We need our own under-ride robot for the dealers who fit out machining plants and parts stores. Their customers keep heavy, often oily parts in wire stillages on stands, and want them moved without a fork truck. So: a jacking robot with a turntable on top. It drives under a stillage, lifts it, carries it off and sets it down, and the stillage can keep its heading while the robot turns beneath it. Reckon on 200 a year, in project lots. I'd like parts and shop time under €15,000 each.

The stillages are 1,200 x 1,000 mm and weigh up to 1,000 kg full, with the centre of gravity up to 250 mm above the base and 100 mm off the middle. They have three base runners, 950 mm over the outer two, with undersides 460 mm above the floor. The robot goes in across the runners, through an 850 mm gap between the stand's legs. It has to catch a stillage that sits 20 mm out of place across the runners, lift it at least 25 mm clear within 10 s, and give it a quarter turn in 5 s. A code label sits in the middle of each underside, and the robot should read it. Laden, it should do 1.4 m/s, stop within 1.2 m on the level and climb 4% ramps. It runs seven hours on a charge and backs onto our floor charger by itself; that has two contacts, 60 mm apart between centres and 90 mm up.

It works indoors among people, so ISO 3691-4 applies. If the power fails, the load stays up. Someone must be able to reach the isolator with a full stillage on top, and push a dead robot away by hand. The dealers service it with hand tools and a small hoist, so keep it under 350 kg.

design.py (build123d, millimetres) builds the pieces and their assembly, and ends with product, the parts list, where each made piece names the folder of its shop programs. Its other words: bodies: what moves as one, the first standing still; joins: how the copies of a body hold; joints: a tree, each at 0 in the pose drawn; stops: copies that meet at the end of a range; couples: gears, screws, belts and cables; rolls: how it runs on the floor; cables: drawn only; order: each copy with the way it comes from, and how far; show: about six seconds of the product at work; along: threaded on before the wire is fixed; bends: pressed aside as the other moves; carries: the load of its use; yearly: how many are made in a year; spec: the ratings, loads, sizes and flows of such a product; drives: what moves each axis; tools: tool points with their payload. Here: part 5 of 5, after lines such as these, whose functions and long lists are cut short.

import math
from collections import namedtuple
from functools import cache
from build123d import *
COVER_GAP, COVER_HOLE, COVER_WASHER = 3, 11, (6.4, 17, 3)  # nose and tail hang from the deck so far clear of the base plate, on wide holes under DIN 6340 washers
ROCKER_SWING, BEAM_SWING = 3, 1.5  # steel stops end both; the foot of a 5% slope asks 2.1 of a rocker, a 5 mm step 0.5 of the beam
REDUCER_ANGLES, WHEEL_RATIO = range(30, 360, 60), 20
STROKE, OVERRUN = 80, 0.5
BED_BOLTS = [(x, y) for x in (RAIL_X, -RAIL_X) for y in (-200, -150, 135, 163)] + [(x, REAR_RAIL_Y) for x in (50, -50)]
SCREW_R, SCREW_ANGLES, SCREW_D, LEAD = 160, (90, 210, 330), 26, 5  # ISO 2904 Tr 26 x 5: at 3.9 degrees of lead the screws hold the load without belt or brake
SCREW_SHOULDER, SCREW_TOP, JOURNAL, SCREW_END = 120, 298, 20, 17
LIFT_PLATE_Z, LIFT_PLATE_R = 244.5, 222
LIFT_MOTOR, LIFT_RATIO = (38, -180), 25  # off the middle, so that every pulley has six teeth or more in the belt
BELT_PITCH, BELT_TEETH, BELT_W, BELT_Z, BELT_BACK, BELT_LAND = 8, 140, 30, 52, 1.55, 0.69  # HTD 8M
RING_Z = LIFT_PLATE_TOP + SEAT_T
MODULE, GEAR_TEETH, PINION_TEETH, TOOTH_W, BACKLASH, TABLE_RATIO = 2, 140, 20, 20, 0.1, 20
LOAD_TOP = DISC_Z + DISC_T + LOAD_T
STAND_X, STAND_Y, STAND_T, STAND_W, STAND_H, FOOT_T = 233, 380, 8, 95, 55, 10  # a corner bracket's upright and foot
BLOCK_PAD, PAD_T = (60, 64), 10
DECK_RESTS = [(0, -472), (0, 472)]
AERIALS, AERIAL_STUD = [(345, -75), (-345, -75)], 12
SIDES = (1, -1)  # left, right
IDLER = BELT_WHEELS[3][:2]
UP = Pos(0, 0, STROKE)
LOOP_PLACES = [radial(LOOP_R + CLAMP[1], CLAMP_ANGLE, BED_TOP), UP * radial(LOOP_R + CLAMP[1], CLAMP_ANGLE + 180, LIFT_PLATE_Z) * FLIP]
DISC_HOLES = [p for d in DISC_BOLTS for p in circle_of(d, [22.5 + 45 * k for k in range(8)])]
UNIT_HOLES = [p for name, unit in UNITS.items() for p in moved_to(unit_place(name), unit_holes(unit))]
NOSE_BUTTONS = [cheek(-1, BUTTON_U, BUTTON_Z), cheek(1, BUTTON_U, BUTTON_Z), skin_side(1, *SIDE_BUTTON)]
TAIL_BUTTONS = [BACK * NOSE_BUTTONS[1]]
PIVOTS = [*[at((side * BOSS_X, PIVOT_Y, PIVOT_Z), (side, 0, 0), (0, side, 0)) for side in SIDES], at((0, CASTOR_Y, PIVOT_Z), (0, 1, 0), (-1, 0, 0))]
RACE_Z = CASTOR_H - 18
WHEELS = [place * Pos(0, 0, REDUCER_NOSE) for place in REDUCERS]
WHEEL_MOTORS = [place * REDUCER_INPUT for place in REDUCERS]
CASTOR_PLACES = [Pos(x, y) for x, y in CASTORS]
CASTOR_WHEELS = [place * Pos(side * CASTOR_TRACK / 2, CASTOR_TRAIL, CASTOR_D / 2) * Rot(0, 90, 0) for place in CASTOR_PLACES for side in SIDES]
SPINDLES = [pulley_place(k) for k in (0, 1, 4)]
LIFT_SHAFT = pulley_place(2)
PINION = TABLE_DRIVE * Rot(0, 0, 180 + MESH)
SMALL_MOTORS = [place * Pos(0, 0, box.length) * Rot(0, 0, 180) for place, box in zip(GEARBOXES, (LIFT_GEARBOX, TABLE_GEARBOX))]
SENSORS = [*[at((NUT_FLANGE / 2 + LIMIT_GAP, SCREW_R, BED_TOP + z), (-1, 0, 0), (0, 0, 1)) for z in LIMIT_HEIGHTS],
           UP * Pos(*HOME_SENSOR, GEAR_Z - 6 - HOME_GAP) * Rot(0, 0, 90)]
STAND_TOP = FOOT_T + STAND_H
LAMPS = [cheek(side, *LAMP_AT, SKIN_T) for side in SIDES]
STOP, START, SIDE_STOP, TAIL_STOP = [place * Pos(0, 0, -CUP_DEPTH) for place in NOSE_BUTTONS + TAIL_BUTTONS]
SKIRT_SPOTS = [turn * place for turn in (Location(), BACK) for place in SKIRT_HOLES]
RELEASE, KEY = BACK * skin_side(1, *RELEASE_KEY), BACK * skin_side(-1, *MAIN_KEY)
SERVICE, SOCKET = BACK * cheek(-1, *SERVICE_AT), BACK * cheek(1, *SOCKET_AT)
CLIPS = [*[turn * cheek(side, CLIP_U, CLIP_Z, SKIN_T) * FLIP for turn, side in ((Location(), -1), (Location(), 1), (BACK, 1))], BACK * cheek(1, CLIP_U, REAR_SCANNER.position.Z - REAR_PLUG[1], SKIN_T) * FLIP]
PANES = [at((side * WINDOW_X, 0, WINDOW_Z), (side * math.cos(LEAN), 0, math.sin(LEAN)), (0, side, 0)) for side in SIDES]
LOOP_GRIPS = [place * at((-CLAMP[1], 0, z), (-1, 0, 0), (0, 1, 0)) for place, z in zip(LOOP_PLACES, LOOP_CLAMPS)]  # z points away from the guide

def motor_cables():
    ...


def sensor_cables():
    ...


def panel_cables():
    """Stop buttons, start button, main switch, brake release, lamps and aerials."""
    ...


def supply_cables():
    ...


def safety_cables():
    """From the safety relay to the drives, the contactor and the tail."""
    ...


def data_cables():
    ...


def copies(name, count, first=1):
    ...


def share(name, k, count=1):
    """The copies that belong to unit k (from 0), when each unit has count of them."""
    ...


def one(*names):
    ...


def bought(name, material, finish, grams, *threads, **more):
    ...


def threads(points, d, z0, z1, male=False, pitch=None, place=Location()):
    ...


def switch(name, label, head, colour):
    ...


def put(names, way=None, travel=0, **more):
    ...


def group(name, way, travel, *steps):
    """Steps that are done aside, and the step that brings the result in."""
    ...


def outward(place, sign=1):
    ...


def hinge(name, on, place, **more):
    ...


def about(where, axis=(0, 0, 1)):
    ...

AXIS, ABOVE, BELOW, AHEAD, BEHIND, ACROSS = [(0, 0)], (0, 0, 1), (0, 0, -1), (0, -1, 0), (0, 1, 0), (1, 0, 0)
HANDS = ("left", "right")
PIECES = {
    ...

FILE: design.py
    "Precharge unit": bought("precharge relay 48 V with 22 ohm resistor, coil 24 V", "PA6", "black plastic", 60),
    "Brake chopper": bought("brake chopper 56 V, 60 A peak, with 1 ohm resistor for 3 kJ a stop, thermal switch and short-circuit monitor on one opening contact", "aluminium", "aluminium", 260),
    "Sounder": bought("travel warning sounder 24 V 1 W, 85 dB", "ABS", "black plastic", 40), "Junction box": bought("passive junction box for four plugged leads, 24 V", "PA6", "#f2c500 plastic", 90),
    "Radio": bought("wireless LAN client 24 V 4 W", "aluminium", "#3d6fb0 paint", 140), "Gyro": bought("gyro and two-axis tilt sensor 24 V, 0.01 degrees", "aluminium", "#b5452a paint", 40),
    "Breaker box": bought("DC breaker box 58 V: two-pole 80 A isolating breaker, 7.5 A logic and 3 A precharge fuse, fused 30 A supply socket", "PA6", "black plastic", 420),
    "Contactor": bought("DC contactor 48 V 150 A, coil 24 V, with mirror contact", "PA6", "black plastic", 380),
    "Bus block": bought("two-pole distribution block 58 V 125 A, covered, with five 30 A slow branch fuses", "PA6", "grey plastic", 220),
    "Aerial": bought("stub aerial 2.4 and 5 GHz, stud M6", "ABS", "black plastic", 15, threads(AXIS, 6, -AERIAL_STUD, 0, True)),
    "Cable lug": bought("ring terminal M6, 10 mm2", "copper", "tin", 6),
    **switch("Stop button", "emergency stop button 22 mm, 40 mm head, twist release, 2 NC", "head", "#d81e28 plastic"),
    **switch("Side stop", "low emergency stop button 22 mm, 34 mm head, twist release, 2 NC", "head", "#c01e28 plastic"),
    **switch("Start button", "push button 22 mm, momentary, lit 24 V, 1 NO", "lens", "#c9f5dc plastic"),
    **switch("Main switch", "push switch 22 mm, latching, 2 NO", "button", "grey plastic"),
    **switch("Brake release", "selector switch 22 mm, 36 mm knob, 2 positions, 2 NO", "knob", "black plastic")}

# Each motor drives its axis; the couples run the other way, from the axis back to the rotor
BODIES, JOINTS, COUPLES, JOINS, STOPS = {"frame": ["Base plate-1"]}, [], [], [], []


def castor_parts(k):
    return share("Castor top", k) + share("Castor screw", k, 4)


for k, (hand, side) in enumerate(zip(HANDS, SIDES)):
    rocker, wheel, rotor = (f"{hand} {what}" for what in ("rocker", "wheel", "rotor"))
    BODIES[rocker] = [*[f"{name}-{k + 1}" for name in ("Rocker", "Rocker boss", "Castor plate", "Reducer case", "Wheel motor stator", "Wheel motor brake and encoder")],
                      *share("Pivot bush", k, 2), *castor_parts(k), *share("Reducer screw", k, 6), *share("Wheel motor screw", k, 4)]
    BODIES[wheel] = [*[f"{name}-{k + 1}" for name in ("Reducer output", "Wheel hub", "Tyre")], *share("Wheel screw", k, 6)]
    BODIES[rotor] = share("Wheel motor rotor", k) + share("Reducer input", k)
    JOINTS += [hinge(rocker, "frame", about(PIVOTS[k].position, ACROSS), range=[-ROCKER_SWING, ROCKER_SWING], holds_by="load"),  # the floor under its two wheels sets it
               hinge(wheel, rocker, about(WHEELS[k].position, ACROSS)), hinge(rotor, rocker, WHEEL_MOTORS[k])]
    COUPLES.append({"follows": rotor, "drive": wheel, "ratio": side * WHEEL_RATIO, "between": share("Reducer input", k) + share("Reducer output", k), "unit": True})
    STOPS += [{"joint": rocker, "at": way * ROCKER_SWING, "between": [f"Rocker-{k + 1}", stop]} for stop, way in ((f"Rocker stop-{k + 1}", -1), ("Cross rib-1", 1))]
    JOINS += [[f"Rocker boss-{k + 1}", f"Rocker-{k + 1}", "weld"], [f"Castor plate-{k + 1}", f"Rocker-{k + 1}", "weld"],
              [f"Tyre-{k + 1}", f"Wheel hub-{k + 1}", "glue"],  # the wheel shop casts the tread on the primed hub and turns it true
              *[[bush, f"Rocker boss-{k + 1}", "press"] for bush in share("Pivot bush", k, 2)]]

BODIES["beam"] = [*one("Beam", "Beam block"), *share("Pivot bush", 2, 2), *castor_parts(2), *castor_parts(3)]
JOINTS.append(hinge("beam", "frame", PIVOTS[2], range=[-BEAM_SWING, BEAM_SWING], holds_by="load"))  # the floor sets it too
STOPS += [{"joint": "beam", "at": side * BEAM_SWING, "between": ["Beam-1", f"Tail rib-{1 + k}"]} for k, side in enumerate(SIDES)]
for k, (place, on) in enumerate(zip(CASTOR_PLACES, ("left rocker", "right rocker", "beam", "beam"))):
    BODIES[f"swivel {k + 1}"] = share("Castor fork", k)
    JOINTS.append(hinge(f"swivel {k + 1}", on, place * Pos(0, 0, RACE_Z)))
for k, place in enumerate(CASTOR_WHEELS):
    BODIES[f"castor {k + 1}"] = share("Castor wheel", k)
    JOINTS.append(hinge(f"castor {k + 1}", f"swivel {k // 2 + 1}", about(place.position, ACROSS)))

BODIES["carriage"] = [
    *one("Lift plate", "Ring seat", "Roller ring inner", "Motor plate", "Table gearbox case", "Code camera", "Cable gland"), "Small motor stator-2", "Small motor brake and encoder-2", "Inductive switch-3",
    *[c for name in ("Lead nut", "Nut carrier", "Guide shaft", "Guide screw", "Stop washer", "Stop screw") for c in copies(name, 3)],
    *[c for name in ("Nut screw", "Carrier screw", "Inner ring screw") for c in copies(name, 12)],
    *copies("Motor plate screw", 4), *copies("Table gearbox screw", 4), *share("Small motor screw", 1, 4), *copies("Camera screw", 2), *share("Switch nut", 2, 2), *copies("Washer", 12, 9),
    "Loop guide-2", *share("Loop guide screw", 1, 2), *share("Loop clamp screw", 1, 2), *share("Cable clamp", 2, 2), *copies("Washer", 2, 23), *share("Clinch nut", 3, 2)]
BODIES["table"] = [
    *one("Ring gear", "Roller ring outer", "Home flag", "Table disc", "Camera window", "Drum", "Drum flange", "Load plate"),
    *[c for name, count in (("Outer ring screw", 12), ("Dowel", 2), ("Disc screw", 6), ("Drum screw", 6), ("Load plate screw", len(DISC_HOLES)), ("Corner foot", 4), ("Upright", 8), ("Gusset", 8),
                            ("Corner top", 4), ("Lip", 4), ("Corner pad", 4), ("Block foot", 2), ("Block top", 2), ("Block pad", 2), ("Bracket screw", 24)) for c in copies(name, count)]]
BODIES["pinion"] = [*one("Pinion", "Table gearbox output", "Pinion key"), "Shaft washer-2", "Shaft screw-2"]
BODIES["table rotor"] = ["Small motor rotor-2", "Table gearbox input-1"]
BODIES["motor pulley"] = [*one("Motor pulley", "Lift gearbox output", "Shaft washer", "Shaft screw"), "Key-4"]
BODIES["lift rotor"] = one("Small motor rotor", "Lift gearbox input")
BODIES["idler"] = one("Idler roller")
JOINTS += [{"name": "lift", "type": "slide", "on": "frame", "moves": "carriage", "at": [0, 0, STROKE + LIFT_PLATE_Z], "axis": list(ABOVE), "range": [-STROKE, 0]},
           hinge("table", "carriage", UP * Pos(0, 0, RING_Z)), hinge("pinion", "carriage", PINION), hinge("table rotor", "carriage", about(SMALL_MOTORS[1].position)),
           hinge("motor pulley", "frame", Pos(*LIFT_MOTOR, BELT_Z)), hinge("lift rotor", "frame", SMALL_MOTORS[0]), hinge("idler", "frame", Pos(*IDLER, BELT_Z))]
# The switches end the stroke, and these stops meet OVERRUN beyond it
STOPS += [{"joint": "lift", "at": 0, "between": one("Stop washer", "Guide column")}, {"joint": "lift", "at": -STROKE, "between": one("Lift plate", "Ball bush")}]
for k, place in enumerate(SPINDLES):
    name = f"screw {k + 1}"
    BODIES[name] = [*[f"{part}-{k + 1}" for part in ("Lead screw", "Lock nut", "Screw pulley", "Pulley washer", "Pulley screw", "Key")], *share("Screw bearing inner ring", k, 2)]
    JOINTS.append(hinge(name, "frame", place * Pos(0, 0, SCREW_SHOULDER)))
    COUPLES.append({"follows": name, "drive": "lift", "ratio": 360 / LEAD, "left": True, "between": share("Lead screw", k) + share("Lead nut", k), "unit": True})
COUPLES += [
    *[{"follows": f"screw {k}", "drive": "screw 1", "between": [f"Screw pulley-{k}", "Screw pulley-1"], "belt": "Belt-1"} for k in (2, 3)],
    {"follows": "motor pulley", "drive": "screw 1", "between": one("Motor pulley", "Screw pulley"), "belt": "Belt-1"},
    {"follows": "idler", "drive": "screw 1", "between": one("Idler roller", "Screw pulley"), "belt": "Belt-1", "crossed": True},  # it runs on the back of an open belt
    {"follows": "lift rotor", "drive": "motor pulley", "ratio": LIFT_RATIO, "between": one("Lift gearbox input", "Lift gearbox output"), "unit": True},
    {"follows": "pinion", "drive": "table", "ratio": -GEAR_TEETH / PINION_TEETH, "between": one("Pinion", "Ring gear")},
    {"follows": "table rotor", "drive": "pinion", "ratio": TABLE_RATIO, "between": one("Table gearbox input", "Table gearbox output"), "unit": True}]

# The welds are MIG fillets, stitched on the skins, the drum and its guard; the seams of lamp panel and tail panel are butt welds.
JOINS += [[c, "Base plate-1", "weld"] for name, count in (("Rail", 2), ("Cross rib", 2), ("Rocker lug", 4), ("Tail rib", 2), ("Beam lug", 2), ("Tail plate", 1),
                                                         ("Rear rail", 1), ("Rocker stop", 2), ("Lug tie", 2), ("Skirt lug", 4)) for c in copies(name, count)]
JOINS += [[c, "Cross rib-1", "weld"] for c in copies("Rocker lug", 4) + copies("Rail", 2)] + [[c, "Cross rib-2", "weld"] for c in copies("Tail rib", 2) + copies("Rail", 2)]
JOINS += [[a, b, "weld"] for a in copies("Beam lug", 2) + one("Tail plate") for b in copies("Tail rib", 2)]
for k in range(2):
    JOINS += [[f"Rocker stop-{k + 1}", f"Rail-{k + 1}", "weld"], [f"Buffer seat-{k + 1}", f"Tail rib-{k + 1}", "weld"],
              *[[f"Lug tie-{k + 1}", c, "weld"] for c in share("Rail", k) + share("Rocker lug", k, 2)]]
JOINS += [["Beam block-1", "Beam-1", "weld"], ["Drum flange-1", "Drum-1", "weld"], *[[bush, "Beam block-1", "press"] for bush in share("Pivot bush", 2, 2)],
          *[[c, "Ring gear-1", "press"] for c in copies("Dowel", 2)], *[[c, "Shroud-1", "press"] for c in copies("Clinch nut", 2)],
          *[[c, "Nose-1", "weld"] for c in one("Lamp panel") + copies("Former", 2) + ["Former-5"] + copies("Button cup", 3)],
          *[[c, "Tail-1", "weld"] for c in copies("Former", 2, 3) + ["Former-6", "Button cup-4", "Tail panel-1"]], *[[c, "Tail-1", "press"] for c in copies("Clinch nut", 2, 3)],
          *[[c, "Tail panel-1", "weld"] for c in ("Former-4", "Scanner shelf-1")], *[[c, f"Loop guide-{k + 1}", "press"] for k in range(2) for c in share("Clinch nut", k + 2, 2)],
          ["Drum guard-1", "Deck plate-1", "weld"], ["Drip rim-1", "Deck plate-1", "glue"], *[[c, skin, "glue"] for c, skin in zip(copies("Cable clip", 4), one("Nose") * 2 + one("Tail") * 2)],
          ["Lamp panel-1", "Former-2", "weld"], *[[c, "Lamp panel-1", "glue"] for c in one("Left lens", "Right lens")], ["Camera window-1", "Table disc-1", "glue"],
          *[[c, "Shell-1", "glue"] for c in copies("Window pane", 2) + copies("Magnet", 4)], *[[c, skin, "magnet"] for c, skin in zip(copies("Magnet", 4), one("Nose", "Tail") * 2)]]
for k in range(4):
    foot, upright, top = (f"{name}-{k + 1}" for name in ("Corner foot", "Upright", "Corner top"))
    JOINS += [[upright, foot, "weld"], [top, upright, "weld"], [f"Lip-{k + 1}", top, "weld"], [f"Corner pad-{k + 1}", top, "glue"],
              *[[gusset, other, "weld"] for gusset in share("Gusset", k, 2) for other in (foot, upright, top)]]
for k in range(2):
    JOINS += [[f"Block pad-{k + 1}", f"Block top-{k + 1}", "glue"], *[[c, f"{name}-{k + 1}", "weld"] for c in share("Upright", k + 2, 2) for name in ("Block foot", "Block top")]]


def castor_steps(k):
    return [put(share("Castor top", k) + share("Castor fork", k) + share("Castor wheel", k, 2), BELOW, 40), put(share("Castor screw", k, 4), BELOW, 140)]


def bush_steps(k):
    return [put(bush, outward(PIVOTS[k], sign), 30) for bush, sign in zip(share("Pivot bush", k, 2), SIDES)]


def pin_steps(k):
    out = outward(PIVOTS[k])
    return [put(share("Pivot pin", k), out, 130), put(share("Keeper", k), path=[[0, 0, -6], [30 * v for v in out]]), put(share("Keeper screw", k, 2), out, 20)]


def motor_steps(name, k, place):
    return [put([f"{name} {part}-{k + 1}" for part in ("stator", "rotor", "brake and encoder")], outward(place), 45), put(share(f"{name} screw", k, 4), outward(place), 25)]


def rocker_steps(k):
    out, inward = outward(PIVOTS[k]), outward(PIVOTS[k], -1)
    return [*group(f"{HANDS[k]} rocker", ABOVE, 200, put(share("Rocker", k)), put(share("Rocker boss", k), inward, 90), put(share("Castor plate", k), inward, 20),
                   *bush_steps(k), *castor_steps(k), put([f"Reducer {part}-{k + 1}" for part in ("case", "output", "input")], inward, 70), put(share("Reducer screw", k, 6), out, 40),
                   *motor_steps("Wheel motor", k, WHEEL_MOTORS[k]),
                   *group(f"{HANDS[k]} wheel", out, 50, put(share("Wheel hub", k)), put(share("Tyre", k), out, 70)), put(share("Wheel screw", k, 6), out, 40)), *pin_steps(k)]


def screw_steps(k):
    bearings = [put([f"Screw bearing {part} ring-{2 * k + n}" for part in ("outer", "inner")], ABOVE, 45) for n in (1, 2)]
    return [put(share("Bearing housing", k), ABOVE, 15), put(share("Housing screw", k, 4), ABOVE, 30), *bearings, put(share("Circlip", k), ABOVE, 15),
            *group(f"screw {k + 1}", ABOVE, 90, put(share("Lead screw", k) + share("Lead nut", k)), put(share("Nut carrier", k), ABOVE, 80), put(share("Nut screw", k, 4), BELOW, 30)),
            put(share("Lock nut", k), BELOW, 50), put(share("Key", k), outward(SPINDLES[k] * Rot(0, 90, 0)), 6)]


def gearbox_parts(name):
    return one(f"{name} case", f"{name} output", f"{name} input")


def sensor_steps(k):
    out, back = outward(SENSORS[k]), outward(SENSORS[k], -1)
    return [*group(f"switch {k + 1}", back, 40, put(share("Inductive switch", k)), put(f"Switch nut-{2 * k + 2}", out, 45)), put(f"Switch nut-{2 * k + 1}", out, 20)]


def switch_steps(name, head, k, place):
    return [put([f"{name} body-{k}", f"{name} {head}-{k}"], outward(place), 40), put(f"{name} nut-{k}", outward(place, -1), 20), put(f"{name} contacts-{k}", outward(place, -1), 15)]


def cup_steps(places, first):
    return [put(f"Button cup-{first + k}", outward(place, -1), 15) for k, place in enumerate(places)]


def clip_steps(first, count):
    return [put(f"Cable clip-{k + 1}", outward(CLIPS[k]), 15) for k in range(first, first + count)]


def loop_steps(k):
    up, out = outward(LOOP_PLACES[k]), outward(LOOP_GRIPS[k])
    return [*group(f"loop guide {k + 1}", up, 20, put(share("Loop guide", k)), put(share("Clinch nut", k + 2, 2), outward(LOOP_GRIPS[k], -1), 10),
                   *[put(half, out, 10) for half in share("Cable clamp", k + 1, 2)], put(copies("Washer", 2, 21 + 2 * k), out, 10), put(share("Loop clamp screw", k, 2), out, 35)),
            put(share("Loop guide screw", k, 2), up, 20)]


def slid_on(name, way, steps):
    """Nose and tail slide in low, and their screws draw them up to the deck."""
    return [{"group": name, "steps": steps}, put(f"@{name}", path=[[0, 0, -COVER_GAP / 2], [320 * v for v in way]])]


def corner_steps(k):
    return group(f"corner bracket {k + 1}", ABOVE, 20, put(share("Corner foot", k)), put(share("Upright", k), ABOVE, 20), put(share("Gusset", k, 2), ABOVE, 20),
                 put(share("Corner top", k), ABOVE, 20), put(share("Lip", k), ABOVE, 20), put(share("Corner pad", k), ABOVE, 20))


def block_steps(k):
    return group(f"middle block {k + 1}", ABOVE, 20, put(share("Block foot", k)), put(share("Upright", k + 2, 2), ABOVE, 20), put(share("Block top", k), ABOVE, 20), put(share("Block pad", k), ABOVE, 20))


def for_each(steps, count):
    return [step for k in range(count) for step in steps(k)]


CARRIAGE_STEPS = [
    put("Lift plate-1"), put(copies("Guide shaft", 3), BELOW, 15), put(copies("Guide screw", 3), ABOVE, 35), *sensor_steps(2),
    *group("camera", ABOVE, 15, put("Ring seat-1"), put("Code camera-1", ABOVE, 15), put(copies("Camera screw", 2), BELOW, 25), put("Cable gland-1", BELOW, 15)),
    *group("table gearbox", ABOVE, 90, put("Motor plate-1"), put(gearbox_parts("Table gearbox"), BELOW, 45), put(copies("Table gearbox screw", 4), ABOVE, 25)),
    put("Pinion key-1", outward(PINION * Rot(0, 90, 0)), 6),
    *group("slewing ring", ABOVE, 50, put("Ring gear-1"), put(one("Roller ring outer", "Roller ring inner"), BELOW, 15), put(copies("Outer ring screw", 12), BELOW, 45),
           put("Home flag-1", BELOW, 15), put(copies("Dowel", 2), ABOVE, 25)),
    put(copies("Inner ring screw", 12), BELOW, 40), *loop_steps(1),
    put("Pinion-1", ABOVE, 45), put("Shaft washer-2", ABOVE, 15), put("Shaft screw-2", ABOVE, 20),
    put(copies("Motor plate screw", 4), ABOVE, 30), *motor_steps("Small motor", 1, SMALL_MOTORS[1])]
LIFT_STEPS = [
    put("Lift base-1"), put("Limit bracket-1", ABOVE, 15), put(copies("Limit bracket screw", 2), ABOVE, 20), *sensor_steps(0), *sensor_steps(1), *for_each(screw_steps, 3),
    put(copies("Guide column", 3), ABOVE, 15), put(copies("Column screw", 12), BELOW, 30), put(copies("Ball bush", 3), ABOVE, 60), put(copies("Bush screw", 12), ABOVE, 25),
    put(gearbox_parts("Lift gearbox"), ABOVE, 45), put(copies("Lift gearbox screw", 4), BELOW, 30), put("Key-4", outward(LIFT_SHAFT * Rot(0, 90, 0)), 6), *motor_steps("Small motor", 0, SMALL_MOTORS[0]),
    put(copies("Spacer sleeve", 2, 7), ABOVE, 10), put("Cable clamp-1", ABOVE, 10), put("Cable clamp-2", ABOVE, 10), put(copies("Washer", 2, 7), ABOVE, 10), put(copies("Clamp screw", 2), ABOVE, 60),
    *loop_steps(0),
    *group("carriage", ABOVE, 200, *CARRIAGE_STEPS), put(copies("Stop washer", 3), BELOW, 120), put(copies("Stop screw", 3), BELOW, 135),
    put(copies("Screw pulley", 3) + one("Motor pulley"), BELOW, 40), put(copies("Pulley washer", 3) + one("Shaft washer"), BELOW, 15), put(copies("Pulley screw", 3) + one("Shaft screw"), BELOW, 30),
    put(one("Idler hub", "Idler roller"), BELOW, 40), put("Idler screw-1", BELOW, 60),
    put("Belt-1", in_place="wound"),  # the endless belt is laid over the pulleys with the idler swung back
    put(copies("Washer", 12, 9), ABOVE, 10), put(copies("Carrier screw", 12), ABOVE, 35)]  # with the belt taut, each carrier is turned up to the plate first
ELECTRICS_STEPS = [
    put("Electrics plate-1"), put("Plate grommet-1", ABOVE, 15),
    put(copies("Servo drive", 4) + one("Vehicle controller", "Converter", "Safety relay", "Radio", "Gyro", "Contactor", "Bus block",
                                       "Precharge unit", "Brake chopper", "Sounder", "Junction box"), ABOVE, 15),
    put(copies("Unit screw", len(UNIT_HOLES)), ABOVE, 15), put(copies("Standoff", 4) + copies("Aerial", 2), ABOVE, 15), put(copies("Aerial nut", 2), BELOW, 10),
    put("Distribution board-1", ABOVE, 15), put(copies("Board screw", 4), ABOVE, 15)]
NOSE_STEPS = [
    put("Nose-1"), put(copies("Former", 2) + ["Former-5"], BEHIND, 300), put("Lamp panel-1", AHEAD, 100), *cup_steps(NOSE_BUTTONS, 1),
    *[put(names, outward(LAMPS[k], -1), 25) for k in range(2) for names in (f"{HANDS[k].title()} lens-1", share("Lamp board", k), share("Lamp screw", k, 2))],
    put("Rating plate-1", AHEAD, 10), put(copies("Rivet", 4), AHEAD, 10),
    *switch_steps("Stop button", "head", 1, STOP), *switch_steps("Start button", "lens", 1, START), *switch_steps("Side stop", "head", 1, SIDE_STOP),
    *clip_steps(0, 2)]
TAIL_STEPS = [
    put("Tail-1"), put(copies("Former", 2, 3) + ["Former-6"], AHEAD, 300), put("Tail panel-1", BEHIND, 100), put("Scanner shelf-1", AHEAD, 30), *cup_steps(TAIL_BUTTONS, 4),
    put(copies("Clinch nut", 2, 3), outward(SERVICE, -1), 10), put("Release socket-1", outward(SOCKET), 25), put("Release socket nut-1", outward(SOCKET, -1), 20),
    *switch_steps("Stop button", "head", 2, TAIL_STOP), *switch_steps("Main switch", "button", 1, KEY), *switch_steps("Brake release", "knob", 1, RELEASE),
    put(one("Rear scanner base", "Rear scanner hood"), AHEAD, 70), put(copies("Rear scanner screw", 2), ABOVE, 20), *clip_steps(2, 2)]
TOP_STEPS = [
    put("Load plate-1"), *for_each(corner_steps, 4), *for_each(block_steps, 2), put(copies("Bracket screw", 24), BELOW, 35),
    put("Table disc-1", BELOW, 15), put(copies("Load plate screw", len(DISC_HOLES)), BELOW, 35), put("Camera window-1", BELOW, 10),
    *group("drum", BELOW, 15, put("Drum-1"), put("Drum flange-1", ABOVE, 15)), put(copies("Drum screw", 6), BELOW, 110)]
ORDER = [
    put("Base plate-1"), put(copies("Cross rib", 2), ABOVE, 20), put(copies("Rail", 2) + one("Rear rail"), ABOVE, 80), put(copies("Rocker lug", 4), ABOVE, 80),
    put(copies("Tail rib", 2), ABOVE, 80), put(copies("Beam lug", 2) + one("Tail plate"), ABOVE, 80),
    put(copies("Rocker stop", 2) + copies("Lug tie", 2) + copies("Skirt lug", 4) + copies("Buffer seat", 2), ABOVE, 60), put(copies("Beam buffer", 2), ABOVE, 35),
    put("Breaker box-1", ACROSS, 20), put(copies("Breaker screw", 2), ACROSS, 90),
    *for_each(rocker_steps, 2), put("Bulkhead-1", ABOVE, 120), put(copies("Bulkhead screw", 4), AHEAD, 15),
    *group("beam", ABOVE, 160, put("Beam-1"), put("Beam block-1", BELOW, 20), *bush_steps(2), *castor_steps(2), *castor_steps(3)), *pin_steps(2),
    *group("lift", ABOVE, 220, *LIFT_STEPS), put(copies("Lift base screw", len(BED_BOLTS)), ABOVE, 320), put("Belt cover-1", BELOW, 10), put(copies("Belt cover screw", 8), BELOW, 15),
    *group("charging block", BEHIND, 40, put("Charge block-1"), put(copies("Spacer sleeve", 6), BEHIND, 45), put(copies("Charge contact", 2), BEHIND, 20),
           put(copies("Cable lug", 2), AHEAD, 10), put(copies("Washer", 2), AHEAD, 15), put(copies("Terminal screw", 2), AHEAD, 45)),
    put(copies("Washer", 4, 3), BEHIND, 20), put(copies("Charge block screw", 4), BEHIND, 50),
    put(copies("Tray post", 4) + copies("Lower post", 4), ABOVE, 20), put("Battery tray-1", ABOVE, 20), put(copies("Tray screw", 4), ABOVE, 25),
    put(copies("Levelling stud", 3), ABOVE, 20), put(copies("Levelling nut", 3), ABOVE, 50), put(copies("Levelling nut", 3, 4), ABOVE, 30),
    *group("scanner", ABOVE, 25, put("Scanner plate-1"), put(one("Scanner base", "Scanner hood"), ABOVE, 15), put(copies("Scanner screw", 4), BELOW, 20)), put(copies("Levelling nut", 3, 7), ABOVE, 20),
    *group("shroud", (0, 1, 0), 30, put("Shroud-1"), put(copies("Clinch nut", 2), BELOW, 10), put("Shroud grommet-1", BEHIND, 15)), put(copies("Shroud screw", 2), ABOVE, 20),
    *group("electrics", ABOVE, 220, *ELECTRICS_STEPS), put(copies("Shroud screw", 2, 3), ABOVE, 20), put(copies("Upper post", 4), ABOVE, 20),
    put("Battery-1", BEHIND, 220), put(copies("Battery screw", 4), ABOVE, 20),
    *group("deck", ABOVE, 200, put("Deck plate-1"), put("Drum guard-1", BELOW, 30), put("Drip rim-1", ABOVE, 10)), put(copies("Deck screw", 4), ABOVE, 20),
    *[put(f"Skirt mount-{k + 1}", outward(place), 20) for k, place in enumerate(SKIRT_SPOTS)],
    *slid_on("nose", AHEAD, NOSE_STEPS), *slid_on("tail", BEHIND, TAIL_STEPS), put(copies("Cover washer", 8), ABOVE, 10), put(copies("Cover screw", 8), ABOVE, 20),
    *[put(name, outward(place), 20) for k, place in enumerate(SKIRT_SPOTS) for name in (f"Cover washer-{k + 9}", f"Skirt screw-{k + 1}")],
    put("Service cover-1", outward(SERVICE), 10), put(copies("Service cover screw", 2), outward(SERVICE), 20),
    put(copies("Shell mount", 4) + copies("Buffer", len(DECK_RESTS)), ABOVE, 20),
    *group("shell", ABOVE, 380, put("Shell-1"), *[put(share("Window pane", k) + share("Magnet", k, 2), outward(PANES[k], -1), 15) for k in range(2)]),
    put(copies("Shell screw", 4), ABOVE, 20),

    *group("table top", ABOVE, 110, *TOP_STEPS), put(copies("Disc screw", 6), ABOVE, 45)]

product = {
    "name": "Under-ride jacking robot with turntable, 1,000 kg",
    "yearly": 200,
    "pieces": PIECES, "bodies": BODIES, "joins": JOINS, "joints": JOINTS, "stops": STOPS, "couples": COUPLES,
    "bends": [[buffer, "Beam-1"] for buffer in copies("Beam buffer", 2)],
    # wheels: 2.39 N m x 20 x 0.9; lift: 1.27 N m x 25 x 0.9 on screws that take 2.03 N m a kN, and at peak the gearbox's 40 N m, which is 1,310 N in the belt;
    # table: 1.27 N m x 20 x 7 x 0.9, and at peak 63 N m and 3 kN at its gearbox
    "drives": [
        *[{"joint": f"{hand} wheel", "by": share("Wheel motor stator", k) + share("Wheel motor rotor", k), "rated": 43, "peak": 125, "speed": 900, "brake": True} for k, hand in enumerate(HANDS)],
        {"joint": "lift", "by": one("Small motor stator", "Small motor rotor"), "rated": 14000, "peak": 19700, "speed": 10, "brake": True},
        {"joint": "table", "by": ["Small motor stator-2", "Small motor rotor-2"], "rated": 160, "peak": 400, "speed": 128, "brake": True}],
    "tools": [{"on": "Load plate-1", "at": [0, 0, STROKE + LOAD_TOP + STAND_TOP + STAND_T + PAD_T], "payload_kg": 1000}],
    "rolls": {"along": list(AHEAD), "wheels": [*[[f"{hand} wheel", f"Tyre-{k + 1}"] for k, hand in enumerate(HANDS)], *[[f"castor {k}", f"Castor wheel-{k}"] for k in range(1, 9)]]},
    "carries": [{"on": copies("Corner pad", 4) + copies("Block pad", 2), "newtons": 9810}],
    # The battery (40 Ah) feeds only the breaker box behind the tail's hatch, whose 80 A breaker isolates both poles. With the breaker off, a 48 V supply
    # at the box's socket runs lift and logic; with it on, it charges the battery.
    # 48 V logic rail: breaker > 7.5 A fuse > converter. It stays on when the drives are cut; the main switch wakes the battery.
    # 48 V drive rail, 60 A, 120 A peak: breaker > contactor > bus block, in 16 mm2; on through a 30 A fuse to each of the four servo drives and to the chopper.
    # The precharge unit fills the drives through 22 ohms before the contactor closes. The chopper on the bus block takes the braking energy that the battery can't.
    # If the chopper's transistor sticks or its resistor gets hot, its fault contact opens, and the safety relay drops contactor and precharge within 0.2 s.
    # 24 V rail, 6 A: converter > distribution board > fused branches to controller, radio, safety relay and both lamps. The controller feeds front scanner, camera, gyro and switches.
    # The safety relay (4 A branch) feeds the drives' logic, so that the encoders count through every stop, the brakes, the contactor's coil, the rear scanner and the sounder.
    # Each motor and its brake: its own servo drive, orange cable; each encoder: the same drive, green cable. Drives and battery share the violet CAN bus.
    # Stop circuit, yellow (black behind the scanner slot): three stop buttons and the fields of both scanners reach the safety relay in two channels each. One lead a side runs on from drive to drive,
    # with the stop call, both channels of safe torque off, logic and brake supply, and the speed signal. The motors brake the robot on a ramp of 1.2 m/s2; at standstill,
    # or after 1.5 s, the relay cuts torque and brake supply of all four drives. It picks the scanners' fields by speed and direction, with a narrow one for docking at 0.3 m/s.
    # When a field is clear again, the robot goes on by itself. A stop button also drops the contactor, and needs the start button; the contactor's mirror contact must show it open first.
    # The brake release on the tail opens the two wheel brakes with torque off, to push the robot by hand. If the robot is dead, a 24 V hand pack at the release socket
    # feeds them through it, on two cores of their own in the yellow leads. The tail's stop button, release, socket and scanner plug into the junction box.
    # The four leads that rise with the lift are drag-chain grade. They flex only in the U between the two loop guides, at eight diameters or more.
    # Lift limits and table home: controller inputs, grey. Front scanner and camera: Ethernet with supply, blue; radio: Ethernet, blue. Charge contacts: the battery's charge relay, 54.6 V 40 A.
    "cables": supply_cables() + motor_cables() + sensor_cables() + panel_cables() + safety_cables() + data_cables(),
    "order": ORDER,
    "show": [{"move": {"table": -90}, "seconds": 1}, {"move": {"lift": -STROKE}, "seconds": 1.2}, {"move": {"roll": -350}, "seconds": 1}, {"light": True, "seconds": 0.3},
             {"move": {"roll": 0}, "seconds": 1}, {"move": {"lift": 0}, "seconds": 1.2}, {"move": {"table": 180}, "seconds": 1.5}],
    "spec": {"grams": 265000,
             "volts": 48, "run_hours": 7}}
